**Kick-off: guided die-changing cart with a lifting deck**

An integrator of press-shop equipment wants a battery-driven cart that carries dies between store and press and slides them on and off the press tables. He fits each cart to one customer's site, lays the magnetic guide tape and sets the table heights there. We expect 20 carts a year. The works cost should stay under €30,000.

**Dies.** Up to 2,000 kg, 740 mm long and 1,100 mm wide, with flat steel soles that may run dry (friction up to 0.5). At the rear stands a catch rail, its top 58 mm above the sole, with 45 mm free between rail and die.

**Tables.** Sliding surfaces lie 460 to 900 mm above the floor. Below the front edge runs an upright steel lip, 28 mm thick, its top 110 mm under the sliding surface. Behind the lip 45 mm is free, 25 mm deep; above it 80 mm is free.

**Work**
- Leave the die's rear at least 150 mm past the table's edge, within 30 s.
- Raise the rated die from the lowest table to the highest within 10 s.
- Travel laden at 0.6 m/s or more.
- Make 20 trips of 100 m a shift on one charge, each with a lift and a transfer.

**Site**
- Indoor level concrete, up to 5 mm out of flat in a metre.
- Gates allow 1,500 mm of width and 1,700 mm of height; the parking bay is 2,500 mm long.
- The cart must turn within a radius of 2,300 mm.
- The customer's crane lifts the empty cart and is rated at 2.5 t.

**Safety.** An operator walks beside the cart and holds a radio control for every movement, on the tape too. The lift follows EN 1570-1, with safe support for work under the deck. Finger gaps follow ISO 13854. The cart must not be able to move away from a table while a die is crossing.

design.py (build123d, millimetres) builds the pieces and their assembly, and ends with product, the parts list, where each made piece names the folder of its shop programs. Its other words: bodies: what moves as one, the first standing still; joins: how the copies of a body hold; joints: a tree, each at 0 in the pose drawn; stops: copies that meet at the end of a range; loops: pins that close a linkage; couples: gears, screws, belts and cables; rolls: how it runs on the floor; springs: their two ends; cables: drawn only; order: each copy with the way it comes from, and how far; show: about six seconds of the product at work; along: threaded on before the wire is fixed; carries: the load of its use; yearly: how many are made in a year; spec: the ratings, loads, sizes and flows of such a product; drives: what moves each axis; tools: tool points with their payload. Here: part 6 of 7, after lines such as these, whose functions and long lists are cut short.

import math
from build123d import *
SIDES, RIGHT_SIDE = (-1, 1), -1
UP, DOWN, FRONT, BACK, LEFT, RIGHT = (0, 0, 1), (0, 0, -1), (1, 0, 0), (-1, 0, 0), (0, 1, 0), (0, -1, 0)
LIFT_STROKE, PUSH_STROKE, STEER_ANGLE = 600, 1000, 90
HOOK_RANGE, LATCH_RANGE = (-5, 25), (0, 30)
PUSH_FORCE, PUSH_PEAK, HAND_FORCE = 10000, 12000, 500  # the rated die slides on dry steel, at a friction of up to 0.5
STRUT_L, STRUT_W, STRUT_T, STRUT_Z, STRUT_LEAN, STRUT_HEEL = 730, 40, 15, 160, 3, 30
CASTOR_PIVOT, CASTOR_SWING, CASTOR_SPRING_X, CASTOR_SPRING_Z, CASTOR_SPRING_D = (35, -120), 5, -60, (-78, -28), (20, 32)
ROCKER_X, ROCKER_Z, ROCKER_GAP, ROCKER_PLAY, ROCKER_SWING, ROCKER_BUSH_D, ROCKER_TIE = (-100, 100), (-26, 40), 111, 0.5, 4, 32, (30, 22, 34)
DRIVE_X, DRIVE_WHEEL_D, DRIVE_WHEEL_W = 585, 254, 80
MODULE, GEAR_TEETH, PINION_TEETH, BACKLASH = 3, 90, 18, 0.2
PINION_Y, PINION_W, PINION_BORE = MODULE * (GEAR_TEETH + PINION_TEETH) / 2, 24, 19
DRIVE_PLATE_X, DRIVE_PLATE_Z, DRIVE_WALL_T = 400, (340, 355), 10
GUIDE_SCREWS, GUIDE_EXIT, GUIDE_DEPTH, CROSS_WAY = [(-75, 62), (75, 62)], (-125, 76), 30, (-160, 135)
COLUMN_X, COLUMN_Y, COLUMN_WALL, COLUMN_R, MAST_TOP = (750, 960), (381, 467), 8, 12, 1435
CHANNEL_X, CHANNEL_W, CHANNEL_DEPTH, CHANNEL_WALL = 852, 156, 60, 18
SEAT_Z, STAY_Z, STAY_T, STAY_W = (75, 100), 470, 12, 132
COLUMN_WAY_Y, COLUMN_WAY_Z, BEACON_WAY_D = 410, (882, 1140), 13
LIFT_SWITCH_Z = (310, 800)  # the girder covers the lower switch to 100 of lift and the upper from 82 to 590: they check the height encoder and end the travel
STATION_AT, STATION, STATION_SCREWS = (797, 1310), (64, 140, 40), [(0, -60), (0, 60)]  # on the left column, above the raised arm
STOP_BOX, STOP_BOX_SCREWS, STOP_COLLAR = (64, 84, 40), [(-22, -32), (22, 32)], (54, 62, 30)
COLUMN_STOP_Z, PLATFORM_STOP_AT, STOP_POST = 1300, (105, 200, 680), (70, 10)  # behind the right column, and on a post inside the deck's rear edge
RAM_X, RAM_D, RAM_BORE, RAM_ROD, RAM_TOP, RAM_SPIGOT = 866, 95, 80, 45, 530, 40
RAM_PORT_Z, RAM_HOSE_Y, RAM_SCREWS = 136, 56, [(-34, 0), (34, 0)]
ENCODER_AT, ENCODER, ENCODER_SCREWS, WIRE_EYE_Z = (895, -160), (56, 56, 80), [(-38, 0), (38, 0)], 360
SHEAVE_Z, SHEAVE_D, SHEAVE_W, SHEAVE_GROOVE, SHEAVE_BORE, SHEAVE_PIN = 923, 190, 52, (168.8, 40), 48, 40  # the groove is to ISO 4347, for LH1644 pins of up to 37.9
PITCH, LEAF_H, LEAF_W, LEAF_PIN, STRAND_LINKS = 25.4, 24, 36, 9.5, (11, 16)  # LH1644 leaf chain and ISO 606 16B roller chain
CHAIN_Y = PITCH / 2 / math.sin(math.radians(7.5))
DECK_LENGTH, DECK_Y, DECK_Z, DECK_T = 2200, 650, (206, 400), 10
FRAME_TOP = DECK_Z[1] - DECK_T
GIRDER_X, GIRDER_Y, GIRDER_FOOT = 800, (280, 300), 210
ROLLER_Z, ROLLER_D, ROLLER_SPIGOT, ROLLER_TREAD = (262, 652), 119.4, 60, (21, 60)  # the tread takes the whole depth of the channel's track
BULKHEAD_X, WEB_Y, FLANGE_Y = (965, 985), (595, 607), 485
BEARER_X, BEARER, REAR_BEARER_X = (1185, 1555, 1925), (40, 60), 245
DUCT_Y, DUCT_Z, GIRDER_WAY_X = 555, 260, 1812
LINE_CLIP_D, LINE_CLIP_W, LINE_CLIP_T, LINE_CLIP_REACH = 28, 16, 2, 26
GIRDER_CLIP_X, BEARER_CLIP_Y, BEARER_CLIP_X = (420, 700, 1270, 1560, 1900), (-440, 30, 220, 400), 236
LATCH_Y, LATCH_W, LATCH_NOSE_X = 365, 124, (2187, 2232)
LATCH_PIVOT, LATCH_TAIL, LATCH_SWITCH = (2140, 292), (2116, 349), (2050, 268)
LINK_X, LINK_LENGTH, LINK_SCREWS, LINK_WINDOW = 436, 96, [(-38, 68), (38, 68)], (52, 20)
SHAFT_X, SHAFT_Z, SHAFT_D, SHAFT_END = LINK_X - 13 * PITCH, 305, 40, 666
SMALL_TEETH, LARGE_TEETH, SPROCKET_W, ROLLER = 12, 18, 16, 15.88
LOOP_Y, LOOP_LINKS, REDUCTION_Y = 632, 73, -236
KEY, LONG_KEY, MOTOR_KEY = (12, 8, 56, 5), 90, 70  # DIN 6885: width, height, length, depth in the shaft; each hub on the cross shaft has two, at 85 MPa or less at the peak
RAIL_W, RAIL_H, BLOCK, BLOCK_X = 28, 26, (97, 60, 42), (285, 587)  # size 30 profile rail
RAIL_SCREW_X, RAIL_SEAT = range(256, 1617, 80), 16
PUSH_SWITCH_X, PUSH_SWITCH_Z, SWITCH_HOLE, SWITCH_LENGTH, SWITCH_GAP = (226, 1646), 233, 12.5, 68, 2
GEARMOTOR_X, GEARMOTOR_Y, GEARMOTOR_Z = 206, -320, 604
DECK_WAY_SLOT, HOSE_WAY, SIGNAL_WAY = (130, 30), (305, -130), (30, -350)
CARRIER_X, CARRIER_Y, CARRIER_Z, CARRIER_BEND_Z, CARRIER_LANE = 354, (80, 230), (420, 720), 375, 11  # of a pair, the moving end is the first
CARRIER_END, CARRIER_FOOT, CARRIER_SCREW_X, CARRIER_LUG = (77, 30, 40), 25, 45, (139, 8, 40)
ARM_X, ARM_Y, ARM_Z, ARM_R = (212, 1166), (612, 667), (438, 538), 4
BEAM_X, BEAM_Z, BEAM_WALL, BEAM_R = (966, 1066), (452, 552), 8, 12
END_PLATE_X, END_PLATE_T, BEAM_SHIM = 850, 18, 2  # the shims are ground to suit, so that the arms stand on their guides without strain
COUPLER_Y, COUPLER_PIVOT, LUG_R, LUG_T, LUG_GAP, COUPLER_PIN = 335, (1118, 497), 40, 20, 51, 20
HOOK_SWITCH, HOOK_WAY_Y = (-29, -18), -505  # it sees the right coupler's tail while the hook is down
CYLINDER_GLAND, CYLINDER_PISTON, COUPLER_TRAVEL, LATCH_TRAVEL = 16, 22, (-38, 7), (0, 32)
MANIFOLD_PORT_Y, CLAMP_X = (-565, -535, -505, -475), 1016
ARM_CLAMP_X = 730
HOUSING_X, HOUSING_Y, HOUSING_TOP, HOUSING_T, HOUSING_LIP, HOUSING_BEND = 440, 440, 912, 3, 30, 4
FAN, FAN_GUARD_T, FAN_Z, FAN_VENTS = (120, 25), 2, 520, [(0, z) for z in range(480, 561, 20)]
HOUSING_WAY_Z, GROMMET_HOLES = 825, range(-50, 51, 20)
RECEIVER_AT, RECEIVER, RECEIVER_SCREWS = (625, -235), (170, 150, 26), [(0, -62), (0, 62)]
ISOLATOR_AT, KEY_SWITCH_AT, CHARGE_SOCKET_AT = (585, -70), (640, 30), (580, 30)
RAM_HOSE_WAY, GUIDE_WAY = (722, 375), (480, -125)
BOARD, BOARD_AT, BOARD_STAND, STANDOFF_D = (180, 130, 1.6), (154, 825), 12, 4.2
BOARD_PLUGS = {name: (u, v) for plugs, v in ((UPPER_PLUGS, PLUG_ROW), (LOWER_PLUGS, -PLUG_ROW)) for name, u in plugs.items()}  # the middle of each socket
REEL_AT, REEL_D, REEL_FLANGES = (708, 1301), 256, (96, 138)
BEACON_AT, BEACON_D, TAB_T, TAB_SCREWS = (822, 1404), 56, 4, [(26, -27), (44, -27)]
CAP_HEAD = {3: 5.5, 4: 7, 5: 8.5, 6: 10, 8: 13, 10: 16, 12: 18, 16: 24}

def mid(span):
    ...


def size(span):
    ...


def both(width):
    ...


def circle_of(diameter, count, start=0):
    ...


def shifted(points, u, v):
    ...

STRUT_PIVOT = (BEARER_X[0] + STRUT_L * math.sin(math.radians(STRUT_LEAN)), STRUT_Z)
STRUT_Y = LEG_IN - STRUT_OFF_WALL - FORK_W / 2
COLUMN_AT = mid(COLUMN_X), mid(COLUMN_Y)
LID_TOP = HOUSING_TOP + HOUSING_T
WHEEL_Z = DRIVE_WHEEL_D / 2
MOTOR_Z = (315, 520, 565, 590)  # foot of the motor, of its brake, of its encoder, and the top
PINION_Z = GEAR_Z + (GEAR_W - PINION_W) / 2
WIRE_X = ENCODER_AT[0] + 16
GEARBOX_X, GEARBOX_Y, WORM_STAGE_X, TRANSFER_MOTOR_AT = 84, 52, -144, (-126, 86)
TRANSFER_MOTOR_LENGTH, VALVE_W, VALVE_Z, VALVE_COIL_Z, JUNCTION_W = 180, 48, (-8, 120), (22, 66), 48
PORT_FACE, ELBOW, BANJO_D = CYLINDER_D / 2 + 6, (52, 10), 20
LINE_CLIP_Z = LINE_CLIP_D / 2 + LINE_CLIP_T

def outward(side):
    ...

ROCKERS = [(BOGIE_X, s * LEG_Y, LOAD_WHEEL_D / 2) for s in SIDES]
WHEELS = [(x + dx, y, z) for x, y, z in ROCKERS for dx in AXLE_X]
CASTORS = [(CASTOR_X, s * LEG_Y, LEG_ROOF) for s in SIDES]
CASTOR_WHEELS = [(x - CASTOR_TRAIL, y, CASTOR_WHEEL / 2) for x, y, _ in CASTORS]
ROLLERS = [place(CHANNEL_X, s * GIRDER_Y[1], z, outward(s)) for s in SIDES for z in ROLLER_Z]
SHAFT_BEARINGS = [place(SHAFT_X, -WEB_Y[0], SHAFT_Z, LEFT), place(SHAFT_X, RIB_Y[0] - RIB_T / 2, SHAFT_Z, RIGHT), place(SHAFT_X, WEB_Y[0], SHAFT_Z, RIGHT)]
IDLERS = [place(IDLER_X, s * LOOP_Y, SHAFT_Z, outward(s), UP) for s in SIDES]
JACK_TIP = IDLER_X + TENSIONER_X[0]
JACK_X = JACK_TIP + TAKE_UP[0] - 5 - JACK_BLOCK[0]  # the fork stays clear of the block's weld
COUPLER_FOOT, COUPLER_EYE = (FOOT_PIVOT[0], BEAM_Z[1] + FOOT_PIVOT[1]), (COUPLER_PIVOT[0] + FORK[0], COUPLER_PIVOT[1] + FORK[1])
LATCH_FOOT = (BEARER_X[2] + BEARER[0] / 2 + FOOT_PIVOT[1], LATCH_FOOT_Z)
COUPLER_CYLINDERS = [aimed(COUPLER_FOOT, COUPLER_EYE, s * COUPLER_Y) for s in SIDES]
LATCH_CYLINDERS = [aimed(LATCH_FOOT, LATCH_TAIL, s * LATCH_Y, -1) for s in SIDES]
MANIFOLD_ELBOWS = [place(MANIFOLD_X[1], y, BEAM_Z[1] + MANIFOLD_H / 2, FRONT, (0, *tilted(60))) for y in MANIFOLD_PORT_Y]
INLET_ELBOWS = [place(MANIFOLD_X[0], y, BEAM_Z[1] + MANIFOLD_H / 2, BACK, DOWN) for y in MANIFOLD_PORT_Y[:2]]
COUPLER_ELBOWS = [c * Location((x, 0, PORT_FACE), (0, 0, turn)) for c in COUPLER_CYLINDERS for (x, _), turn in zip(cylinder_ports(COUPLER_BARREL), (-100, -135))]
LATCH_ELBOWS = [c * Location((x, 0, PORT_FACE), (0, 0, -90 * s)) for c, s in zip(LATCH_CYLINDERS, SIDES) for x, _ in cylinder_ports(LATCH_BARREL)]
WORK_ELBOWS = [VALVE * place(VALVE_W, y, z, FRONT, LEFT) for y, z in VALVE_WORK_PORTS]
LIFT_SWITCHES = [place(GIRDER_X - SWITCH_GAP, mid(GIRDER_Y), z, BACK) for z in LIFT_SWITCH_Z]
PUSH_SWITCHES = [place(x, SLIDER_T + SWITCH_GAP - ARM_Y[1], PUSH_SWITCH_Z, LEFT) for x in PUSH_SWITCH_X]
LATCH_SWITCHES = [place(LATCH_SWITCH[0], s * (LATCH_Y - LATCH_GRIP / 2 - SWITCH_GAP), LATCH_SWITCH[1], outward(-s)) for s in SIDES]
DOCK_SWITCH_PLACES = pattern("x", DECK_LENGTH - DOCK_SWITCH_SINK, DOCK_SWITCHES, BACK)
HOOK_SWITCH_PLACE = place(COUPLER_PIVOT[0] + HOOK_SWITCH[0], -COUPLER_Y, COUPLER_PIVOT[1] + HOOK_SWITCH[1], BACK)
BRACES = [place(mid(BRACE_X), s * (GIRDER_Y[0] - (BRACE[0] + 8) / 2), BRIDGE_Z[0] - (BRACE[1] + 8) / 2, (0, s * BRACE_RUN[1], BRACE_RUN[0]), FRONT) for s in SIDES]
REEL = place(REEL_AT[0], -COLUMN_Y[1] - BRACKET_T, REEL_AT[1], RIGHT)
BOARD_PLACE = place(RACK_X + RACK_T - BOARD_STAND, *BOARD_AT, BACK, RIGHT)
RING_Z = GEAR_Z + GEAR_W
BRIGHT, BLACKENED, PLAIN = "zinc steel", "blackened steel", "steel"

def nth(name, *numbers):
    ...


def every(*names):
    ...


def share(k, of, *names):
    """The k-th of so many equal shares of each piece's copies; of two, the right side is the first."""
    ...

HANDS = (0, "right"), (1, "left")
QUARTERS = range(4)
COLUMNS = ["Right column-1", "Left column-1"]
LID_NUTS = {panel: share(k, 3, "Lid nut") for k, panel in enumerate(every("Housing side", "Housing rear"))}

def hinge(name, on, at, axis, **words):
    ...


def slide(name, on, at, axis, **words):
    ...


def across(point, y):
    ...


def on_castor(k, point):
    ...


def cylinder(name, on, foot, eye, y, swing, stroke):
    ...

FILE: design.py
JOINTS = [
    *[hinge(f"{hand} rocker", "frame", ROCKERS[k], LEFT, range=both(2 * ROCKER_SWING), holds_by="load") for k, hand in HANDS],  # a level floor keeps them level
    *[hinge(f"load wheel {k + 1}", f"{HANDS[k // 2][1]} rocker", WHEELS[k], LEFT) for k in QUARTERS],
    *[hinge(f"{hand} castor", "frame", CASTORS[k], UP) for k, hand in HANDS],
    *[hinge(f"{hand} castor arm", f"{hand} castor", on_castor(k, CASTOR_PIVOT), LEFT, range=both(2 * CASTOR_SWING)) for k, hand in HANDS],
    *[hinge(f"{hand} castor wheel", f"{hand} castor arm", CASTOR_WHEELS[k], LEFT) for k, hand in HANDS],
    hinge("steering", "frame", (DRIVE_X, 0, RING_Z), UP, range=both(2 * STEER_ANGLE)),
    hinge("steering pinion", "frame", (DRIVE_X, PINION_Y, PINION_Z), UP),
    hinge("travel", "steering", (DRIVE_X, 0, WHEEL_Z), LEFT, moves="drive wheel"),
    slide("lift", "frame", (CHANNEL_X, 0, ROLLER_Z[0]), UP, moves="deck", range=(0, LIFT_STROKE)),
    slide("ram", "frame", (RAM_X, 0, RAM_TOP), UP, range=(0, LIFT_STROKE / 2)),
    *[hinge(f"{hand} strut", "frame", across(STRUT_PIVOT, SIDES[k] * STRUT_Y), RIGHT, range=(0, 90 + STRUT_LEAN), after={"lift": LIFT_STROKE}, holds_by="hand") for k, hand in HANDS],
    hinge("sheave", "ram", (RAM_X, 0, SHEAVE_Z), FRONT),
    *[hinge(f"mast roller {k + 1}", "deck", tuple(ROLLERS[k].position), LEFT) for k in QUARTERS],
    slide("push", "deck", (LINK_X, 0, SHAFT_Z), FRONT, moves="beam", range=(0, PUSH_STROKE)),
    hinge("cross shaft", "deck", (SHAFT_X, 0, SHAFT_Z), LEFT),
    hinge("transfer output", "deck", (GEARMOTOR_X, REDUCTION_Y, GEARMOTOR_Z), LEFT),
    *[hinge(f"{hand} idler", "deck", tuple(IDLERS[k].position), LEFT) for k, hand in HANDS],
    hinge("hook", "beam", across(COUPLER_PIVOT, 0), RIGHT, range=HOOK_RANGE),
    *[joint for k, hand in HANDS for joint in cylinder(f"{hand} coupler", "beam", COUPLER_FOOT, COUPLER_EYE, SIDES[k] * COUPLER_Y, (-15, 4), COUPLER_TRAVEL)],
    *[hinge(f"{hand} latch", "deck", across(LATCH_PIVOT, SIDES[k] * LATCH_Y), LEFT, range=LATCH_RANGE) for k, hand in HANDS],
    *[joint for k, hand in HANDS for joint in cylinder(f"{hand} latch", "deck", LATCH_FOOT, LATCH_TAIL, SIDES[k] * LATCH_Y, (-1, 1), LATCH_TRAVEL)],
    hinge("reel", "frame", tuple(REEL.position), LEFT),
]

LOOPS = [{"between": [f"{hand} coupler rod", "hook"], "at": across(COUPLER_EYE, SIDES[k] * COUPLER_Y), "axis": LEFT} for k, hand in HANDS] + [
    {"between": [f"{hand} latch rod", f"{hand} latch"], "at": across(LATCH_TAIL, SIDES[k] * LATCH_Y), "axis": LEFT} for k, hand in HANDS]

COUPLES = [
    {"follows": "steering pinion", "drive": "steering", "ratio": -GEAR_TEETH / PINION_TEETH, "between": ["Steering pinion-1", "Steering gear-1"]},
    {"follows": "ram", "drive": "lift", "ratio": 0.5, "cable": True},
    {"follows": "sheave", "drive": "lift", "ratio": math.degrees(0.5 / CHAIN_Y), "between": ["Sheave-1", "Deck anchor-1"], "belt": "Lift chain-1"},
    *[{"follows": "cross shaft", "drive": "push", "ratio": 360 / (SMALL_TEETH * PITCH), "between": [f"Sprocket-{k + 1}", f"Attachment link-{k + 1}"], "belt": f"Transfer chain-{k + 1}"} for k, _ in HANDS],
    {"follows": "transfer output", "drive": "cross shaft", "between": ["Motor sprocket-1", "Large sprocket-1"], "belt": "Reduction chain-1"},
    *[{"follows": f"{hand} idler", "drive": "cross shaft", "between": [f"Idler-{k + 1}", f"Sprocket-{k + 1}"], "belt": f"Transfer chain-{k + 1}"} for k, hand in HANDS],
]

DRIVES = [
    {"joint": "travel", "by": ["Wheel gearbox-1", "Wheel hub-1"], "rated": 230, "peak": 460, "speed": 333, "brake": True},
    {"joint": "steering", "by": ["Steering motor-1", "Steering shaft-1"], "rated": 250, "peak": 500, "speed": 36, "brake": True},
    {"joint": "push", "by": ["Transfer gearbox-1", "Transfer output-1"], "rated": PUSH_FORCE, "peak": PUSH_PEAK, "speed": 38, "brake": True},  # 380 W at the beam; the driver limits the peak
    {"joint": "lift", "by": ["Ram barrel-1", "Ram rod-1"], "rated": 35000, "peak": 40000, "speed": 50, "brake": True},  # at 140 and 160 bar
    {"joint": "hook", "by": ["Coupler barrel-1", "Coupler rod-1"], "rated": 300, "peak": 470, "speed": 20, "brake": True},
    *[{"joint": f"{hand} latch", "by": share(k, 2, "Latch barrel", "Latch rod"), "rated": 140, "peak": 190, "speed": 20, "brake": True}  # opening and shutting at 40 bar, on an arm of 60
      for k, hand in HANDS],
]

STOPS = [
    {"joint": "lift", "at": 0, "between": ["Carriage girder-1", "Rest pad-1"]},
    {"joint": "lift", "at": LIFT_STROKE, "between": ["Ram rod-1", "Ram barrel-1"]},
    *[{"joint": f"{hand} strut", "at": at, "between": share(k, 2, "Service strut", "Strut bracket")} for k, hand in HANDS for at in (0, 90 + STRUT_LEAN)],
    {"joint": "push", "at": 0, "between": ["Striker-1", "Buffer-1"]},
    {"joint": "push", "at": PUSH_STROKE, "between": ["Striker-2", "Buffer-2"]},
    *[{"joint": f"{hand} rocker", "at": at, "between": [f"Keeper-{2 * k + n}", f"Bogie cheek-{2 * k + 2}"]} for k, hand in HANDS for n, at in ((1, ROCKER_SWING), (2, -ROCKER_SWING))],
]

SPRINGS = [{"copy": f"Castor spring-{k + 1}", "from": [f"{hand} castor", on_castor(k, (CASTOR_SPRING_X, CASTOR_SPRING_Z[1]))], "to": [f"{hand} castor arm", on_castor(k, (CASTOR_SPRING_X, CASTOR_SPRING_Z[0]))]}
           for k, hand in HANDS]


# Order of assembly

CLEAR_OF_CART = 2400


def put(copies, *moves, **words):
    """One move is a direction; several are the way out of the place, in mm."""
    if len(moves) > 1:
        return {"put": copies, "path": moves, **words}
    return {"put": copies, "from": moves[0], "travel": CLEAR_OF_CART, **words} if moves else {"put": copies, **words}


def group(name, *steps):
    return {"group": name, "steps": list(steps)}


def step(way, length=CLEAR_OF_CART):
    return tuple(length * v for v in way)


def sideways(*names, then=None, first=0):
    """Each side's copies come from their own side; with "then", after a first move of that length."""
    return [put(share(k, 2, *names), *([step(outward(s), first), step(then)] if then else [outward(s)])) for k, s in enumerate(SIDES)]


def way_of(spot):
    return tuple(spot.z_axis.direction)


def banjo_steps(numbers, way, then):
    """The banjos are laid on their ports, then their bolts are screwed in."""
    return [put(nth(name, *numbers), step(way, 32), step(then)) for name in ("Hose elbow", "Banjo bolt")]


BASE_STEPS = [
    put(every("Leg")), put(every("Leg lid"), UP), put(nth("Leg cap", 1, 3), BACK), put(nth("Leg cap", 2, 4), FRONT), put(every("Rest pad", "Cross plate", "Drive wall", "Mast panel"), UP),
    put(every("Ram seat"), DOWN), put(every("Ram stay"), FRONT), put(COLUMNS, UP), put(every("Mast channel", "Column head", "Gusset"), UP), put(every("Drive plate"), UP),
    put(every("Strut bracket"), UP), *sideways("Step pocket"), *sideways("Step screw"),
    put(every("Service strut"), UP), *[put(nth("Fork pin", 3 + k), step(outward(-s), 60), step(UP)) for k, s in enumerate(SIDES)], put(nth("Clip", 13, 14), step(BACK, 45), step(UP)),
    put(nth("Cable bush", 1), DOWN), put(nth("Cable bush", 2), UP), put(nth("Cable bush", 3, 4), step(BACK, 20), step(DOWN)), put(nth("Cable bush", 5, 6, 9), BACK), put(nth("Cable bush", 10), FRONT),
]

WHEEL_STEPS = [
    *[group(f"wheel {k + 1}", put(share(k, 4, "Load wheel")), *[put([f"Wheel bearing {ring}-{2 * k + n}" for ring in ("outer", "inner")], way) for n, way in ((1, RIGHT), (2, LEFT))],
            put(nth("Wheel spacer", 2 * k + 1), RIGHT), put(nth("Wheel spacer", 2 * k + 2), LEFT)) for k in QUARTERS],
    *[group(f"{hand} rocker", put(share(k, 2, "Rocker tie")), *[s for n, way in ((1, RIGHT), (2, LEFT)) for s in (put(nth("Rocker plate", 2 * k + n), way), put(nth("Rocker bush", 2 * k + n), way))],
            put([f"@wheel {2 * k + 1}"], DOWN), put([f"@wheel {2 * k + 2}"], DOWN), put(share(k, 2, "Axle"), LEFT), put(share(k, 3, "Keeper"), UP), put(share(k, 3, "Keeper screw"), LEFT)) for k, hand in HANDS],
    *[group(f"{hand} bogie", put(share(k, 2, "Bogie plate")), put(share(k, 2, "Bogie cheek"), DOWN), put([f"@{hand} rocker"], DOWN), put(share(k, 2, "Rocker pin"), LEFT),
            put(nth("Keeper", 5 + k), FRONT), put(share(4 + k, 6, "Keeper screw"), LEFT)) for k, hand in HANDS],
    *[put([f"@{hand} bogie"], DOWN) for _, hand in HANDS], put(every("Bogie screw"), DOWN),
    *[put(share(k, 2, "Castor plate", "Castor fork", "Castor arm", "Castor spring", "Castor wheel"), DOWN) for k, _ in HANDS], put(every("Castor screw"), DOWN),
]

DRIVE_STEPS = [
    put(nth("Proximity switch", 1, 2), step(FRONT, 45), step(UP)), put(nth("Switch nut", 1, 3), step(FRONT, 45), step(UP)),
    put(nth("Switch nut", 2), step(BACK, 45), step(RIGHT, mid(GIRDER_Y)), step(DOWN)), put(nth("Switch nut", 4), BACK),
    group("wheel drive", put(every("Wheel gearbox", "Wheel hub", "Traction motor", "Traction brake", "Traction encoder")), put(every("Drive wheel"), RIGHT), put(every("Wheel nut"), RIGHT),
          put(every("Steering gear"), UP), put(every("Slewing inner ring", "Slewing outer ring"), UP), put(every("Gear screw"), UP)),
    put(["@wheel drive"], DOWN), put(every("Slewing screw"), UP),
    group("rack", put(every("Control rack")), put(every("Standoff"), FRONT)), put(["@rack"], UP), put(nth("Housing screw", 1, 2), UP),
    put(every("Traction driver", "Servo driver"), step(BACK, 15), step(UP)), put(nth("Device screw", *range(1, 7)), step(BACK, 70), step(UP)),
    put(every("Fuse block", "Precharge unit"), step(BACK, 15), step(UP)), put(nth("Device screw", *range(7, 11)), step(BACK, 50), step(UP)),
    put(every("Contactor", "Main fuse", "Converter", "Safety relay", "Button relay", "Control board"), BACK), put(nth("Device screw", *range(11, 23)) + every("Board screw"), BACK),
    put(every("Steering motor", "Steering shaft"), UP), put(every("Steering screw"), UP), put(every("Steering pinion"), DOWN), put(every("Pinion washer"), DOWN), put(every("Pinion screw"), DOWN),
    put(every("Service cover"), UP), put(every("Cover screw"), step(BACK, 40), step(UP)), put(every("Guide sensor"), DOWN),
    *[put(share(k, 2, "Sensor screw"), step(way, 60), step(DOWN)) for k, way in enumerate((BACK, FRONT))], put(every("Height encoder"), UP), put(every("Encoder screw"), UP),
    put(every("Ram barrel", "Ram rod"), UP), put(every("Ram screw"), DOWN), *banjo_steps([15], LEFT, UP),
    put(nth("Anchor nut", 2), UP), put(every("Mast anchor"), UP), put(nth("Anchor nut", 1), DOWN), put(nth("Anchor locknut", 1), DOWN),
]

DECK_WELD_STEPS = [
    put(every("Centre bulkhead")), *sideways("Carriage girder"), put(every("Anchor plate"), BACK), put(every("Anchor rib", "Outer bulkhead", "Deck bearer", "Front bearer", "Carriage tie"), UP),
    put(every("Bridge gusset"), UP), *[put(nth("Bridge brace", k + 1), step(way_of(spot), -20), step(UP)) for k, spot in enumerate(BRACES)], put(every("Bridge"), UP),
    *sideways("Side girder"), put(every("Rear bearer"), UP), put(every("Rear rib"), BACK), put(every("Rear wall"), BACK), put(every("Side flange"), UP), put(every("Thread pad"), DOWN), put(every("Front wall"), FRONT),
    put(every("Corner block"), FRONT), *sideways("Skirt post", "Stop block", "Rail seat", "Jack block", "Nip block"), put(every("Platform pad"), UP),
]


def latch_steps(k, hand):
    out, ports, off_port = outward(SIDES[k]), (11 + 2 * k, 12 + 2 * k), way_of(LATCH_CYLINDERS[k])
    return [
        put(share(k, 2, "Latch foot"), DOWN), put(share(k, 2, "Latch foot screw"), step(FRONT, 70), step(DOWN)),
        group(f"{hand} latch", put(share(k, 2, "Latch bearing")), put(share(k, 2, "Latch lever"), LEFT), put(share(k, 2, "Mirrored latch lever"), RIGHT), put(nth("Latch pin", 2 * k + 1), out), put(nth("Clip", 9 + 2 * k), BACK)),
        put([f"@{hand} latch"], step(BACK, 30), step(DOWN)), put(share(k, 2, "Latch bearing screw"), FRONT), put(share(k, 2, "Latch barrel", "Latch rod"), UP),
        put(nth("Foot pin", 3 + k), step(out, 70), step(DOWN)), put(nth("Latch pin", 2 * k + 2), step(out, 130), step(DOWN)), put(nth("Clip", 3 + k, 10 + 2 * k), step(BACK, 22), step(UP)),
        put(nth("Proximity switch", 5 + k), step(out, -30), step(DOWN)), put(nth("Switch nut", 7 + k), step(out, -60), step(DOWN)),
        put(nth("Hose elbow", *ports), step(off_port, 10), step(BACK, 36), step(DOWN)), put(nth("Banjo bolt", *ports), step(off_port, 32), step(DOWN)),
    ]


def rail_steps(k):
    out, screws = outward(SIDES[k]), share(k, 2, "Rail screw")
    covered = [screw for screw, x in zip(screws, RAIL_SCREW_X) if any(abs(x - middle) < (BLOCK[0] + CAP_HEAD[8]) / 2 for middle in BLOCK_X)]
    return [put(share(k, 2, "Rail", "Guide block"), out), put([screw for screw in screws if screw not in covered], out),
            put(covered, out, aside={copy: step(FRONT, 1.5 * RAIL_SCREW_X.step) for copy in share(k, 2, "Guide block")})]


def idler_steps(k, hand):
    out, inward = outward(SIDES[k]), outward(-SIDES[k])
    return [
        group(f"{hand} idler", put(share(k, 2, "Idler")), put(share(k, 2, "Idler race", "Idler hub"), out)),
        group(f"{hand} tensioner", put(share(k, 2, "Tensioner")), put([f"@{hand} idler"], FRONT), put(share(k, 2, "Idler pin"), inward)), put([f"@{hand} tensioner"], out),
        *[put(share(k, 2, name), step(inward, 70), step(DOWN)) for name in ("Idler washer", "Idler screw")],
        group(f"{hand} jack", put(share(k, 2, "Jack screw")), put(share(k, 2, "Jack locknut"), FRONT)), put([f"@{hand} jack"], step(BACK, JACK_TIP - JACK_X + 1), step(out)),
    ]


DECK_STEPS = [
    *DECK_WELD_STEPS,
    *[put(share(k, 4, "Roller stub", "Mast roller"), step(outward(SIDES[k // 2]), 30), step(DOWN if k % 2 == 0 else UP)) for k in QUARTERS],
    put(nth("Cable bush", 8), step(RIGHT, 20), step(DOWN)), put(nth("Cable bush", 16), step(LEFT, 20), step(DOWN)),
    put(nth("Anchor nut", 4), UP), put(every("Deck anchor"), UP), put(nth("Anchor nut", 3), DOWN), put(nth("Anchor locknut", 2), DOWN),
    put(nth("Cable bush", 11, 13), step(BACK, 20), step(DOWN)), put(nth("Cable bush", 12, 14), step(FRONT, 20), step(DOWN)), put(every("Wire eye"), step(BACK, 20), step(DOWN)),
    *[s for hand in HANDS for s in latch_steps(*hand)], put(every("Wear strip", "Right front plate", "Left front plate"), FRONT), put(every("Centre plate", "Latch nose"), FRONT),
    put(every("Centre plate screw", "Front plate screw", "Latch screw", "Upper latch screw"), FRONT), put(every("Wear strip screw", "Centre back screw"), step(BACK, 35), step(DOWN)),
    put(nth("Proximity switch", 3, 4), RIGHT), put(nth("Switch nut", 5, 6), step(LEFT, 30), step(DOWN)), put(every("Dock switch"), FRONT), put(every("Dock switch nut"), step(BACK, 40), step(DOWN)),
    put(every("Line clip"), DOWN), *[put(share(k, 3, "Line clip screw"), step(outward(-s), 30), step(DOWN)) for k, s in enumerate(SIDES)], put(share(2, 3, "Line clip screw"), DOWN),
    *sideways("Chain guide"), *sideways("Chain guide screw"),
    *[put(nth("Buffer", 2 * k + n), step(way, 20), step(outward(s))) for k, s in enumerate(SIDES) for n, way in ((1, FRONT), (2, BACK))],
    *rail_steps(0), *rail_steps(1),
    *[s for k, spot in enumerate(SHAFT_BEARINGS) for s in (put(share(k, 3, "Bearing housing", "Bearing insert"), DOWN), put(share(k, 3, "Bearing screw"), step(way_of(spot), 60), step(DOWN)))],
    put(every("Large sprocket"), DOWN), put(every("Cross shaft"), RIGHT), *[put(nth("Long key", n), way, aside={"Large sprocket-1": step(LEFT, LONG_KEY + 4)}) for n, way in ((1, UP), (2, DOWN))],
    put(nth("Key", 1, 3), UP), *[put(nth("Key", 2 * k + 2), step(DOWN, 10), step(outward(s))) for k, s in enumerate(SIDES)],
    *sideways("Sprocket"), put(nth("Sprocket set screw", 1, 2, 4), UP), put(every("Insert set screw"), step(FRONT, 20), step(DOWN)), *[s for hand in HANDS for s in idler_steps(*hand)],
]

PLATFORM_STEPS = [
    put(every("Rear platform")), put(every("Guard loop", "Platform lug", "Stop post"), UP), put(every("Guard back"), step(UP, 10), step(FRONT)), put(nth("Guard screw", 3, 4), UP),
    put(every("Pedestal") + ["Grommet-2", "Cable bush-7", "Carrier end-1"], UP), put(nth("Carrier screw", 1, 2), LEFT),
    put(every("Transfer gearbox", "Transfer output", "Transfer motor", "Transfer brake"), FRONT), put(every("Gearmotor screw"), DOWN),
    put(every("Motor sprocket"), LEFT), put(nth("Sprocket set screw", 3), UP), put(every("Latch valve", "Valve coil"), FRONT), put(every("Valve screw"), FRONT),
    put(every("Valve elbow"), UP), put(every("Gauge elbow"), RIGHT), put(nth("Banjo bolt", 20, 21), UP), put(nth("Banjo bolt", 22), RIGHT), *banjo_steps([16, 17, 18, 19], FRONT, RIGHT),
    put(every("Junction box") + ["Stop button-2"], BACK), put(every("Junction screw") + nth("Station screw", 5, 6), BACK),
]

LIFT_STEPS = [
    group("yoke", put(every("Yoke block")), put(nth("Yoke cheek", 1), BACK), put(nth("Yoke cheek", 2), FRONT), put(share(0, 2, "Yoke screw"), BACK), put(share(1, 2, "Yoke screw"), FRONT)),
    put(["@yoke"], UP), put(every("Rod screw"), UP),
    group("bushed sheave", put(every("Sheave")), put(nth("Sheave bush", 1), BACK), put(nth("Sheave bush", 2), FRONT)), put(["@bushed sheave"], UP),
    group("flag pin", put(every("Sheave pin")), put(every("Sheave flag"), FRONT)), put(["@flag pin"], FRONT), put(every("Sheave flag screw"), FRONT), put(every("Grease nipple"), step(BACK, 12), step(UP)),
    put(every("Lift chain"), in_place="threaded"),
]


def coupler_steps(k, hand):
    inward = outward(-SIDES[k])
    return [
        group(f"{hand} coupler", put(share(k, 2, "Coupler body")), put(share(k, 2, "Fork ear"), UP), put(share(k, 2, "Coupler bush"), RIGHT), put(share(k, 2, "Coupler nose"), FRONT),
              put(share(k, 2, "Nose pin"), RIGHT), put(nth("Clip", 7 + k), BACK)),
        put([f"@{hand} coupler"], FRONT),
        group(f"{hand} flag pin", put(share(k, 2, "Coupler pin")), put(share(k, 2, "Coupler flag"), inward)), put([f"@{hand} flag pin"], step(inward, 110), step(UP)),
        put(share(k, 2, "Coupler flag screw"), step(inward, 30), step(UP)),
        put(share(k, 2, "Cylinder foot"), UP), put(share(k, 2, "Foot screw"), UP), put(share(k, 2, "Coupler barrel", "Coupler rod"), UP),
        put(nth("Foot pin", 1 + k) + nth("Fork pin", 1 + k), step(RIGHT, 70), step(UP)), put(nth("Clip", 1 + k, 5 + k), step(BACK, 25), step(UP)),
        *banjo_steps([7 + 2 * k, 8 + 2 * k], way_of(COUPLER_CYLINDERS[k]), UP),
    ]


BEAM_STEPS = [
    group("lugged beam", put(every("Beam")), put(every("Coupler lug"), FRONT)),  # the lugs are welded and reamed in line now, while their axis is open from both ends
    put(["@lugged beam"]), *sideways("Beam end plate"), put(every("Beam wedge"), FRONT),
    put(["Proximity switch-7"], FRONT), put(["Switch nut-9"], FRONT), put(["Cable bush-15"], BACK), put(every("Beam cover"), BACK), put(every("Beam cover screw"), BACK),
    *[s for hand in HANDS for s in coupler_steps(*hand)],
    put(every("Hook bar"), DOWN), put(every("Hook screw"), UP), put(["Manifold-1", "Hose clamp-1"], UP), put(every("Manifold screw") + ["Clamp screw-1"], UP),
    *banjo_steps([1, 2, 3, 4], FRONT, UP), *banjo_steps([5, 6], BACK, UP),
]

ARM_STEPS = [
    *sideways("Attachment link"), put(every("Transfer chain"), in_place="threaded"),  # each chain is pinned to its link in the open channel, before the arms go on
    *[group(f"{hand} arm", put(share(k, 2, "Side arm")), put(share(k, 2, "Slider plate"), DOWN), put(share(k, 2, "Striker"), outward(-SIDES[k]))) for k, hand in HANDS],
    *[put([f"@{hand} arm"], outward(SIDES[k])) for k, hand in HANDS], *sideways("Block screw", "Link screw"), put(["Hose clamp-2"], UP), put(["Clamp screw-2"], step(LEFT, 45), step(UP)),
    group("crossbeam", *BEAM_STEPS), put(["@crossbeam"], UP), put(every("Beam shim"), UP), *sideways("Arm screw"),
    *[put(share(k, 2, "Chain tray"), step(DOWN, 20), step(outward(s))) for k, s in enumerate(SIDES)], put(nth("Tray screw", *range(1, 9)), DOWN),
]


def lid_nuts(panel, inward):
    return put(LID_NUTS[panel], step(DOWN, 20), step(inward))


HOUSING_STEPS = [
    group("right panel", put(["Housing side-1"]), put(every("Side handle"), RIGHT), lid_nuts("Housing side-1", LEFT)), put(["@right panel"], UP),
    group("left panel", put(["Housing side-2"]), lid_nuts("Housing side-2", RIGHT)), put(["@left panel"], UP),
    group("rear panel", put(every("Housing rear")), put(every("Housing lug"), BACK), lid_nuts("Housing rear-1", FRONT), put(every("Fan"), FRONT), put(every("Fan guard"), FRONT), put(every("Fan screw"), BACK),
          put(every("Fan nut"), FRONT), put(["Grommet-1"], BACK), put(["Carrier end-2"], RIGHT), put(nth("Carrier screw", 3, 4), RIGHT)),
    put(["@rear panel"], UP),
    *[put(nth("Housing screw", *numbers), step(UP, 20), step(way, 25), step(UP)) for numbers, way in (((3, 4, 5), LEFT), ((6, 7, 8), RIGHT), ((9, 10, 11), FRONT))],
    put(every("Battery", "Power pack"), UP), put(every("Mounting screw"), UP),
    group("lid", put(every("Housing lid")), put(every("Rail post"), UP), put(every("Rail bar"), UP), put(every("Cross rail"), UP), put(every("Tube plug"), RIGHT), put(every("Radio receiver"), step(UP, 5), step(FRONT)),
          put(every("Receiver screw", "Key switch", "Charge socket"), UP), put(every("Receiver nut", "Battery isolator") + nth("Ring nut", 2, 3), DOWN), put(["Ring nut-1"], UP)),
    put(["@lid"], UP), put(every("Lid screw"), UP),
]


def skirt_steps(k, hand, end):
    name = f"{hand} {end.lower()} skirt"
    return [group(name, put(share(k, 2, f"{end} skirt")), put(share(k, 2, f"{end} nip cover"), outward(-SIDES[k]))), put([f"@{name}"], outward(SIDES[k]))]


ORDER = [
    *BASE_STEPS, *WHEEL_STEPS, *DRIVE_STEPS,
    group("deck", *DECK_STEPS, group("platform", *PLATFORM_STEPS), put(["@platform"], UP), put(every("Platform screw"), UP), put(every("Reduction chain"), in_place="threaded"),
          put(every("Chain guard"), step(UP, 4.5), step(LEFT, 30), step(FRONT, 150), step(UP)), put(nth("Guard screw", 1, 2), UP),
          put(every("Hose cover"), step(FRONT, 60), step(UP)), put(every("Hose cover screw"), UP), put(every("Sprocket guard"), DOWN), put(nth("Tray screw", *range(9, 13)), DOWN)),
    put(["@deck"], UP), *LIFT_STEPS,
    put(every("Lane plate", "Hatch"), UP), put(every("Hatch screw", "Inner deck plate", "Outer deck plate"), UP), put(every("Inner plate screw", "Outer plate screw"), UP),
    *ARM_STEPS, *HOUSING_STEPS,
    put(every("Top tie"), UP), put(every("Tie screw", "Lifting ring"), UP), put(every("Beacon tab"), RIGHT), put(every("Tab screw"), RIGHT), put(every("Beacon base", "Beacon lens"), RIGHT),
    group("hose reel", put(every("Reel bracket")), put(every("Reel spindle", "Reel drum"), RIGHT), put(every("Spindle screw"), LEFT)), put(["@hose reel"], RIGHT), put(every("Bracket screw"), RIGHT),
    put(every("Stop station"), LEFT), put(nth("Station screw", 1, 2), LEFT), put(["Stop button-1"], BACK), put(nth("Station screw", 3, 4), BACK),
    *[s for hand in HANDS for end in ("Rear", "Front") for s in skirt_steps(*hand, end)], *sideways("Skirt screw"),
]



def cable(d, finish, *runs, bend=None):
    """Each run is a body and the corners of the way along it; from one run to the next the cable hangs free."""
    through = []
    for body, *corners in runs:
        points = [Vector(c) for c in corners]
        legs = [b - a for a, b in zip(points, points[1:])]
        room = [leg.length * (0.98 if k in (0, len(legs) - 1) else 0.49) for k, leg in enumerate(legs)]
        stations = [(points[0], legs[0])]
        for k, corner in enumerate(points[1:-1]):
            reach = min(room[k], room[k + 1], (bend or 5 * d) * math.tan(math.radians(legs[k].get_angle(legs[k + 1])) / 2))
            stations += [(corner - legs[k].normalized() * reach, legs[k]), (corner + legs[k + 1].normalized() * reach, legs[k + 1])]
        through += [[body, tuple(at), tuple(way.normalized())] for at, way in [*stations, (points[-1], legs[-1])]]
    return {"d": d, "finish": finish, "through": through}


def out_of(elbow, length):
    """The end of an elbow's ferrule, and a point that far on."""
    return [tuple((elbow * Pos(ELBOW[0] + k, 0, ELBOW[1])).position) for k in (0, length)]


def into(elbow, length):
    return out_of(elbow, length)[::-1]


def off_switch(switch, length):
    return [tuple((switch * Pos(0, 0, SWITCH_LENGTH + k)).position) for k in (0, length)]


def off_board(plug, length):
    return [tuple((BOARD_PLACE * Pos(*BOARD_PLUGS[plug], BOARD[2] + k)).position) for k in (0, length)]


def carrier_runs(x, inside, outside):
    """Down from the energy chain's fixed end and up to its moving end."""
    (moving, fixed), foot = CARRIER_Y, CARRIER_BEND_Z - size(CARRIER_Y) / 2
    return (("frame", *inside, (x, fixed, CARRIER_Z[1] - CARRIER_END[2] / 2)), ("ram", (x, fixed, CARRIER_BEND_Z + 1), (x, fixed, foot), (x, moving, foot), (x, moving, CARRIER_BEND_Z + 1)),
            ("deck", (x, moving, CARRIER_Z[0] - CARRIER_END[2] / 2), *outside))


def deck_line(lane, d, finish, inside, rise, outside):
    """Out through the housing's grommet, along its lane of the energy chain, up to this height and on over the rear platform."""
    x, z = CARRIER_X + (2.5 - lane) * CARRIER_LANE, HOUSING_WAY_Z + GROMMET_HOLES[lane]
    inside = [*inside[:-1], (*inside[-1], z), (HOUSING_X + 50, CARRIER_Y[1], z), (x, CARRIER_Y[1], z)]
    return cable(d, finish, *carrier_runs(x, inside, [(x, CARRIER_Y[0], rise), *outside]), bend=size(CARRIER_Y) / 2)


def carrier_links(x):
    return cable(8, "#232426 plastic", *carrier_runs(x, [(x, CARRIER_Y[1], CARRIER_Z[1])], [(x, CARRIER_Y[0], CARRIER_Z[0])]), bend=size(CARRIER_Y) / 2)


BUNDLE = [(-5, 5), (5, 5), (-7, -5), (0, -8), (7, -5), (0, -2)]  # the places of two hoses and four cables in a clip
BUNDLE_Y, BUNDLE_Z = WEB_Y[0] - LINE_CLIP_Z, FRAME_TOP - BEARER[1] - LINE_CLIP_Z


def under_bearer(slot, *ys):
    return [(BEARER_CLIP_X + LINE_CLIP_REACH + BUNDLE[slot][0], y, BUNDLE_Z + BUNDLE[slot][1]) for y in ys]


def duct_run(side, slot, end):
    """Forward in the clips of a side girder, and through the bulkhead's bushes."""
    dy, dz = BUNDLE[slot]
    return [(x, side * (y - dy), DUCT_Z + dz) for x, y in ((350, BUNDLE_Y), (740, BUNDLE_Y), (920, DUCT_Y), (1030, DUCT_Y), (1230, BUNDLE_Y), (end, BUNDLE_Y))]


def latch_hose(k):
    side, slot, y = SIDES[k // 2], k % 2, HOSE_WAY[1] + GROMMET_HOLES[k + 1]
    start, end = out_of(WORK_ELBOWS[k], y - WORK_ELBOWS[k].position.Y - ELBOW[0]), into(LATCH_ELBOWS[k], BUNDLE_Y - LATCH_Y - ELBOW[0] - 10)
    down = [(start[0][0], y, 540), (HOSE_WAY[0], y, 450), (HOSE_WAY[0], y, BUNDLE_Z)]
    return cable(8, HOSE, ("deck", *start, *down, *under_bearer(slot, y + side * 80, side * 520), *duct_run(side, slot, 1940), *end))


def deck_signal(k, *way):
    """Down from the junction box through the platform, then forward over the cross shaft."""
    x, y = shifted(circle_of(14, 6), *SIGNAL_WAY)[k]
    return cable(5, SHEATH, ("deck", (x, y, GEARMOTOR_Z - 92), (x, y, 360 - 5 * k), *way))


def bundled_signal(k, slot, *way):
    return deck_signal(k, (170, -345 - 6 * k, 360 - 5 * k), (215, -345 - 6 * k, BUNDLE_Z + BUNDLE[slot][1]), *way)


def front_signal(k, side, switch):
    """Along a side girder, in through the carriage girder, and under the front bearer."""
    lane, slot = 6 * (k % 2) - 3, 2 + k % 2
    z = BUNDLE_Z + 3 * side
    return bundled_signal(k, slot, *under_bearer(slot, -350 + 30 * side, side * 520), *duct_run(side, slot, GIRDER_WAY_X - 60), (GIRDER_WAY_X + lane, side * 500, DUCT_Z), (GIRDER_WAY_X + lane, side * 220, DUCT_Z),
                          (GIRDER_WAY_X + 40, side * lane, z), (BEARER_X[2] + 60, side * lane, z), *switch[::-1])


def valve_lead(k):
    x, y, z = GEARMOTOR_X + GEARBOX_X + VALVE_W / 2, GEARMOTOR_Y - GEARBOX_Y - 18, GEARMOTOR_Z + VALVE_COIL_Z[k]
    return cable(5, SHEATH, ("deck", (22 + 8 * k, -320, GEARMOTOR_Z - 92), (22 + 8 * k, -320, 440 - 8 * k), (24 + 8 * k, -410, 440 - 8 * k), (x + 42 + 8 * k, -410, 440 - 8 * k), (x + 42 + 8 * k, y, z), (x + 19, y, z)))


def to_reel(y, dz):
    """Over the battery, up inside the right column and out to the reel's spindle."""
    low, high = (z + dz for z in COLUMN_WAY_Z)
    return [(700, y, low), (810 - dz, y, low), (810 - dz, y, high), (725, y, high), (REEL_AT[0] - 12 + dz, y - 100, 1195), (REEL_AT[0] + dz, y - 135, 1240), (REEL_AT[0] + dz, y - 135, REEL_AT[1] - 26)]


def reel_feed(k):
    y, x = -COLUMN_WAY_Y + 9 * k - 4.5, 545 + 14 * k
    return cable(8, HOSE, ("frame", (x, 270, 612), (x, 220, 612), (x - 45, 200, 876), (x - 45, y, 876), *to_reel(y, -3)))

def off_reel(y, out=0):
    return "frame", (REEL_AT[0] - 40, y, REEL_AT[1] + 94 - out), (REEL_AT[0] - 112 - out, y, REEL_AT[1] + 62 + out), (REEL_AT[0] - 138 - out, y, REEL_AT[1] - 60), (REEL_AT[0] - 140 - out, y + 2, REEL_AT[1] - 110)


def reel_hose(k):
    y, end = -615 + 12 * k, into(INLET_ELBOWS[k], 65)
    x, lane, z = ARM_CLAMP_X - 96 + 14 * k, 13 - ARM_Y[0], mid(ARM_Z) - 12 + 24 * k
    return cable(11, HOSE, off_reel(y), ("beam", (x - 12, lane, 600), (x, lane, z), (ARM_CLAMP_X + 44, lane, z), (END_PLATE_X + 15, *end[0][1:]), *end), bend=90)


def near_coupler_hose(k):
    return cable(10, HOSE, ("beam", *out_of(MANIFOLD_ELBOWS[2 + k], 62 - 12 * k)), ("right coupler barrel", *into(COUPLER_ELBOWS[1 - k], 4)), bend=200)


def far_coupler_hose(k):
    x, z = CLAMP_X - 12 + 24 * k, BEAM_Z[1] + 13
    return cable(10, HOSE, ("beam", *out_of(MANIFOLD_ELBOWS[k], 105 + 5 * k), (x, -320, 716 - 8 * k), (x, -90, z), (x, 75, z), (x + 6, 165, 630), (x + 12, 205, 648)), ("left coupler barrel", *into(COUPLER_ELBOWS[2 + k], 4)), bend=220)


HOSE, SHEATH, PLUS, MINUS = "black rubber", "dark grey plastic", "red plastic", "black plastic"

# Supply rails
#   48 V, 150 A: battery, isolator, 150 A fuse, main contactor, fuse block; 35 mm2, and 35 mm2 back from the block's minus bar. Its branches, each with a plus and a minus lead of its own:
#     pump contactor and pump motor, 75 A: 80 A fuse, 16 mm2;
#     traction driver, 35 A, 90 A for 2 s: 60 A fuse, 10 mm2;
#     transfer driver, 20 A, limited to 25 A: 25 A fuse, 4 mm2;
#     steering driver, 5 A, limited to 15 A: 15 A fuse, 2.5 mm2.
#   The precharge unit charges the drivers through its resistor before it lets the main contactor close.
#   48 V, 10 A: control fuse, key switch, converter.
#   24 V, 10 A, 15 A for 3 s: converter, and the board's 7 A fuse. Every lead that leaves the board has a fuse of its own, under the 3 A of its socket:
#     0.5 A for each sensor's socket, the deck's sensors, the slip ring, the receiver, the beacon and the fan; 1 A for both safety relays with the main contactor's coil;
#     2 A for the lift valves, the coupler valve and the latch valve, 1.5 A for the holding valve, 1 A for the pump contactor's coil; 5 A, on a 10 A socket, for the relay's valve contact.
# Stop circuit
#   In series on both channels of the safety relay: the stop of the station on the left column, the stop buttons behind the right column and on the rear platform's post, and the receiver's stop contacts,
#   which open at the remote's stop button or when its link is lost. The cart moves, on the tape too, only while the operator holds a button of the remote.
#   The relay's first contact drops the main contactor, its second takes the torque off all three drivers, and the brakes fall in.
#   Its third opens the feed of the raise, lowering and coupler valves and of the pump contactor; without the pump, pilot checks lock couplers and latches.
#   Its fourth opens the feed of the holding valve alone, which has its own fuse, sockets and cable. Either valve by itself stops the deck.
#   Neither feed leaves the housing: the latch valve has a fuse of its own on the steady 24 V, so no short in the energy chain can bridge a contact.
#   The board reads the stop from the relay's signal contact and shuts off its outputs. It reads both feeds too: if one stays live at a stop, or at the test at each start, nothing moves again.
#   The relay closes again only at the station's reset button, and only if the main contactor's mirror contact shows that it has opened.
#   The remote's held button has two safety contacts of its own in the receiver, which switch the button relay. Its three contacts lie in series with the safety relay's second, third and fourth:
#   when the button is let go, the drivers lose their torque, and the valves and the pump contactor their feeds. The main contactor stays in, and the next press needs no reset.
# Interlocks
#   The beam runs only while both dock switches see the table's lip and both latch switches report a barb behind it. Lowering stops if the hook is lifted off its switch.
# Loads
#   Traction motor (three leads of 10 mm2), brake, encoder: traction driver; the cables loop down onto the steered wheel drive.
#   Steering motor (4 x 1.5 mm2) with brake and encoder: first servo driver. Transfer motor (4 x 2.5 mm2), brake and encoder: second servo driver, through the energy chain.
#   Pump motor: pump contactor. Lift, holding and coupler valves, pump contactor, beacon, lift switches: outputs and inputs of the board. Hook switch: input of the board, through the reel's slip ring.
#   Latch valve, latch, dock and push switches: junction box, and its eleven cores through the energy chain to the board. The platform's stop button: junction box, and a cable of their own to the relay.
#   Drivers, tape sensors, height encoder and radio receiver: CAN from the board. By the encoder the board brings the deck to a table's height at a creep, and keeps it there as the die crosses.
CABLES = [
    # 48 V
    cable(12, PLUS, ("frame", (ISOLATOR_AT[0], -125, 790), (ISOLATOR_AT[0], -84, 790), (ISOLATOR_AT[0], -84, 862))),
    cable(12, PLUS, ("frame", (ISOLATOR_AT[0], -56, 862), (ISOLATOR_AT[0], -56, 750), (ISOLATOR_AT[0], 90, 710), (630, 90, 690), (697, 90, 690))),
    cable(12, PLUS, ("frame", (697, 30, 700), (635, 30, 700), (635, -50, 700), (677, -50, 700))),
    cable(12, PLUS, ("frame", (677, -82, 675), (615, -82, 675), (615, 50, 625), (655, 50, 608), (697, 50, 608))),
    cable(12, MINUS, ("frame", (655, -125, 590), (655, 2, 590), (697, 2, 590))),
    *[cable(d, pole, ("frame", (712, y + dy, 582), (712, y + dy, 540))) for d, y in ((7, 12), (4, 70), (5, 170)) for pole, dy in ((PLUS, 0), (MINUS, 12))],
    cable(9, PLUS, ("frame", (712, 195, 618), (712, 195, 662))),
    cable(9, PLUS, ("frame", (677, 205, 700), (590, 205, 700), (590, 265, 700))),
    cable(9, MINUS, ("frame", (697, 190, 595), (610, 190, 660), (610, 190, 735), (590, 225, 735), (590, 265, 735))),
    *[cable(3, PLUS, ("frame", (720, y, 618), (720, y, 662))) for y in (-84, -46)],
    cable(8, SHEATH, ("frame", (*CHARGE_SOCKET_AT, LID_TOP - 30), (*CHARGE_SOCKET_AT, 835), (540, -30, 835), (540, -125, 835))),
    cable(3, PLUS, ("frame", (715, 70, 708), (715, 70, 780), (644, 34, 780), (644, 34, LID_TOP - 30))),
    cable(3, PLUS, ("frame", (636, 26, LID_TOP - 30), (636, 26, 850), (660, -35, 850), (697, -35, 850))),
    cable(3, MINUS, ("frame", (670, -125, 850), (670, -90, 850), (697, -90, 850))),
    # motors, brakes and encoders
    *[cable(7, SHEATH, ("frame", (684, y - 30, 540), (684, y - 30, 650), (610, y + 10, 660)), ("steering", (DRIVE_X - 63, y, MOTOR_Z[3]), (DRIVE_X - 63, y, MOTOR_Z[1]))) for y in (-9, 0, 9)],
    cable(5, SHEATH, ("frame", (690, -62, 540), (690, -62, 600), (660, -58, 635), (640, -50, 645)), ("steering", (DRIVE_X - 42, 0, MOTOR_Z[3] + 5), (DRIVE_X - 42, 0, MOTOR_Z[2]))),
    cable(5, SHEATH, ("frame", (690, -52, 540), (690, -52, 595), (665, -42, 625), (645, -30, 635)), ("steering", (DRIVE_X, 0, MOTOR_Z[3] + 20), (DRIVE_X, 0, MOTOR_Z[3]))),
    cable(8, SHEATH, ("frame", (687, 110, 500), (655, 110, 500), (645, 162, 500), (DRIVE_X + 30, PINION_Y, 500))),
    cable(5, SHEATH, ("frame", (687, 120, 525), (660, 120, 525), (645, 162, 580), (DRIVE_X + 28, PINION_Y, 580))),
    deck_line(2, 10, SHEATH, [(687, 222, 500), (640, 222, 500), (640, 222)], 525, [(190, 60, 525), (190, -130, 525), (190, -130, 751), (108.5, -130, 751)]),
    deck_line(3, 7, SHEATH, [(687, 222, 525), (660, 222, 525), (660, 222)], 510, [(75, 60, 510), (75, -60, 510), (80, -60, 635)]),
    # stop circuit and 24 V
    cable(4, SHEATH, ("frame", *off_board("relay", 25), (703, 120, 850), (703, 57.5, 850))),
    *[cable(4, SHEATH, ("frame", (x, 12.5, z), (x, 7.25, z))) for x, z in ((703, 850), (693, 835), (693, 818))],  # from the safety relay to the button relay
    cable(5, SHEATH, ("frame", (COLUMN_X[0], -COLUMN_AT[1], COLUMN_STOP_Z), (850, -COLUMN_AT[1], COLUMN_STOP_Z), *[(x, dy - COLUMN_WAY_Y, COLUMN_WAY_Z[0] + 4) for x, dy in ((850, 16), (790, 16), (765, 8.5), (710, 8.5))],
                      (715, -300, 895), (715, 35, 895), (715, 35, 870))),
    cable(7, SHEATH, ("frame", (STATION_AT[0], COLUMN_Y[1], STATION_AT[1]), (STATION_AT[0], COLUMN_WAY_Y, STATION_AT[1]), (STATION_AT[0], COLUMN_WAY_Y, COLUMN_WAY_Z[0]), (690, COLUMN_WAY_Y, COLUMN_WAY_Z[0]),
                      (680, 300, 868), (635, 240, 866), (635, 48, 850), (667, 48, 850))),
    cable(5, SHEATH, ("frame", (RECEIVER_AT[0] + 3, RECEIVER_AT[1], LID_TOP), (RECEIVER_AT[0] + 3, RECEIVER_AT[1], 888), (690, -100, 888), (690, 35, 900), (690, 35, 870))),
    deck_line(5, 6, SHEATH, [(667, 48, 830), (600, 48, 830), (560, 170)], 495, [(140, 110, 485), (140, -60, 480), (19, -120, 565), (19, GEARMOTOR_Y + 42, 565)]),
    cable(6, SHEATH, ("deck", (18, -295, GEARMOTOR_Z - 92), (18, -295, DECK_Z[1] + 3.5), (18, PLATFORM_STOP_AT[1], DECK_Z[1] + 3.5),
                      *[(PLATFORM_STOP_AT[0] - 5, PLATFORM_STOP_AT[1], z) for z in (DECK_Z[1] + 3.5, PLATFORM_STOP_AT[2] - STOP_BOX[1] / 2)])),
    cable(5, SHEATH, ("frame", (700, 24, 800), (700, 24, 765), (700, -65, 765), (700, -65, 718))),
    cable(4, SHEATH, ("frame", (715, 18, 800), (715, 0, 740), (722, -15, 640), (722, -15, 605), (722, -40, 605))),
    cable(4, SHEATH, ("frame", (680, 40, 800), (665, 60, 740), (665, 70, 560), (665, 70, 520), (687, 70, 520))),
    *[cable(4, SHEATH, ("frame", (687, y, 470), (660, y, 470), (660, y + dy, 470), (x, y + dy, 470))) for y, dy, x in ((125, 45, 687), (65, -45, 677))],
    cable(5, SHEATH, ("frame", *off_board("supply", 24), (704, -62, 890), (704, -62, 870))),
    cable(4, SHEATH, ("frame", *off_board("hold contact", 35), (693, 178, 835), (693, 57.5, 835))),
    cable(4, SHEATH, ("frame", *off_board("safety", 35), (693, 200, 818), (693, 57.5, 818))),
    cable(4, SHEATH, ("frame", *off_board("pump", 25), (703, 214, 718))),
    cable(5, SHEATH, ("frame", *off_board("lift valves", 70), (600, 250, 876), (510, 250, 760), (510, 250, 642), (510, 275, 642))),
    cable(5, SHEATH, ("frame", *off_board("hook valves", 60), (600, 270, 883), (510, 344, 883), (510, 344, 655))),
    cable(4, SHEATH, ("frame", *off_board("holding valve", 22), (706, 300, 700), (706, 300, 642), (686, 300, 642))),
    cable(4, SHEATH, ("frame", *off_board("beacon", 70), (658, 110, 897), (690, -380, 897), (722, -COLUMN_WAY_Y - 3, COLUMN_WAY_Z[0] + 6), (790, -COLUMN_WAY_Y - 3, COLUMN_WAY_Z[0] + 6), (BEACON_AT[0] + 10, -430, 1000),
                      (BEACON_AT[0], -430, BEACON_AT[1]), (BEACON_AT[0], -COLUMN_Y[1] + 6, BEACON_AT[1]))),
    cable(4, SHEATH, ("frame", *off_board("fan", 40), (675, 85, 862), (590, 85, 862), (456, -48, 770), (456, -48, FAN_Z + FAN[0] / 2))),
    *[valve_lead(k) for k, _ in HANDS],
    # bus and sensors
    cable(5, SHEATH, ("frame", *off_board("drivers", 62), (664, 135, 600), (664, 185, 520), (687, 185, 520))),
    *[cable(4, SHEATH, ("frame", (687, y, 505), (660, y, 505), (660, y - 60, 505), (x, y - 60, 505))) for y, x in ((165, 687), (80, 677))],
    cable(5, SHEATH, ("frame", *off_board("radio", 106), (RECEIVER_AT[0] - 3, 60, 878), (RECEIVER_AT[0] - 3, RECEIVER_AT[1], 878), (RECEIVER_AT[0] - 3, RECEIVER_AT[1], LID_TOP))),
    cable(5, SHEATH, ("frame", *off_board("guide", 110), (GUIDE_WAY[0], -95, 745), (*GUIDE_WAY, 600), (GUIDE_WAY[0], *GUIDE_EXIT), (340, *GUIDE_EXIT),
                      (340, -50, GUIDE_SCREWS[0][1]), (DRIVE_PLATE_X - GUIDE_DEPTH, -50, GUIDE_SCREWS[0][1]))),
    cable(5, SHEATH, ("frame", *off_board("height", 45), (683, 105, 745), (690, 250, 745), (RAM_HOSE_WAY[0] + 5, RAM_HOSE_WAY[1] - 6, 720), (RAM_HOSE_WAY[0] + 5, RAM_HOSE_WAY[1] - 6, 255), (742, 170, 255), (742, 170, RAM_PORT_Z + 6),
                      (725, RAM_HOSE_Y - 6, RAM_PORT_Z + 6), (795, RAM_HOSE_Y - 6, RAM_PORT_Z + 6), (795, *CROSS_WAY), (ENCODER_AT[0] - ENCODER[0] / 2, *CROSS_WAY))),
    cable(5, SHEATH, ("frame", (ENCODER_AT[0] + ENCODER[0] / 2, *CROSS_WAY), (1010, *CROSS_WAY), (975, CROSS_WAY[0], GUIDE_SCREWS[0][1]), (975, -90, GUIDE_SCREWS[0][1]))),
    cable(0.8, PLAIN, ("frame", (WIRE_X, ENCODER_AT[1], SEAT_Z[1] + ENCODER[2]), (WIRE_X, ENCODER_AT[1], SEAT_Z[1] + ENCODER[2] + 14)), ("deck", (WIRE_X, ENCODER_AT[1], WIRE_EYE_Z - 6), (WIRE_X, ENCODER_AT[1], WIRE_EYE_Z))),
    cable(5, SHEATH, ("frame", *off_switch(LIFT_SWITCHES[1], 30), (684, 250, 845), (684, 143, 845), *off_board("upper switch", 44)[::-1])),
    cable(5, SHEATH, ("frame", *off_switch(LIFT_SWITCHES[0], 30), (RAM_HOSE_WAY[0] - 5, RAM_HOSE_WAY[1] - 5, LIFT_SWITCH_Z[0]), (RAM_HOSE_WAY[0] - 5, RAM_HOSE_WAY[1] - 5, 700), (676, 240, 770), (676, 166, 820), *off_board("lower switch", 52)[::-1])),
    cable(4, SHEATH, ("frame", *off_board("hook switch", 80), (600, 100, 870), (555, 0, 868), (555, -COLUMN_WAY_Y + 3, 868), *to_reel(-COLUMN_WAY_Y + 3, 6))),
    cable(4, SHEATH, off_reel(-609, 6), ("beam", (ARM_CLAMP_X - 110, -590, 600), (ARM_CLAMP_X - 96, -582, 470), (END_PLATE_X, -582, 470), (920, HOOK_WAY_Y, mid(BEAM_Z)), (1000, HOOK_WAY_Y, mid(BEAM_Z)),
                                         *off_switch(HOOK_SWITCH_PLACE, 25)[::-1])),
    deck_line(4, 8, SHEATH, [*off_board("deck", 90), (590, 180)], 495, [(125, 40, 495), (125, -60, 510), (19, -120, 585), (19, GEARMOTOR_Y + 42, 585)]),
    bundled_signal(2, 5, *under_bearer(5, -380, -490), *off_switch(PUSH_SWITCHES[0], 50)[::-1]),
    bundled_signal(3, 4, *under_bearer(4, -380, -520), *duct_run(RIGHT_SIDE, 4, 1585), (1610, -530, PUSH_SWITCH_Z + 10), *off_switch(PUSH_SWITCHES[1], 50)[::-1]),
    *[front_signal(k, RIGHT_SIDE, off_switch(LATCH_SWITCHES[k], 130)) for k, _ in HANDS],
    *[front_signal(4 + k, -RIGHT_SIDE, off_switch(DOCK_SWITCH_PLACES[k], 40)) for k, _ in HANDS],
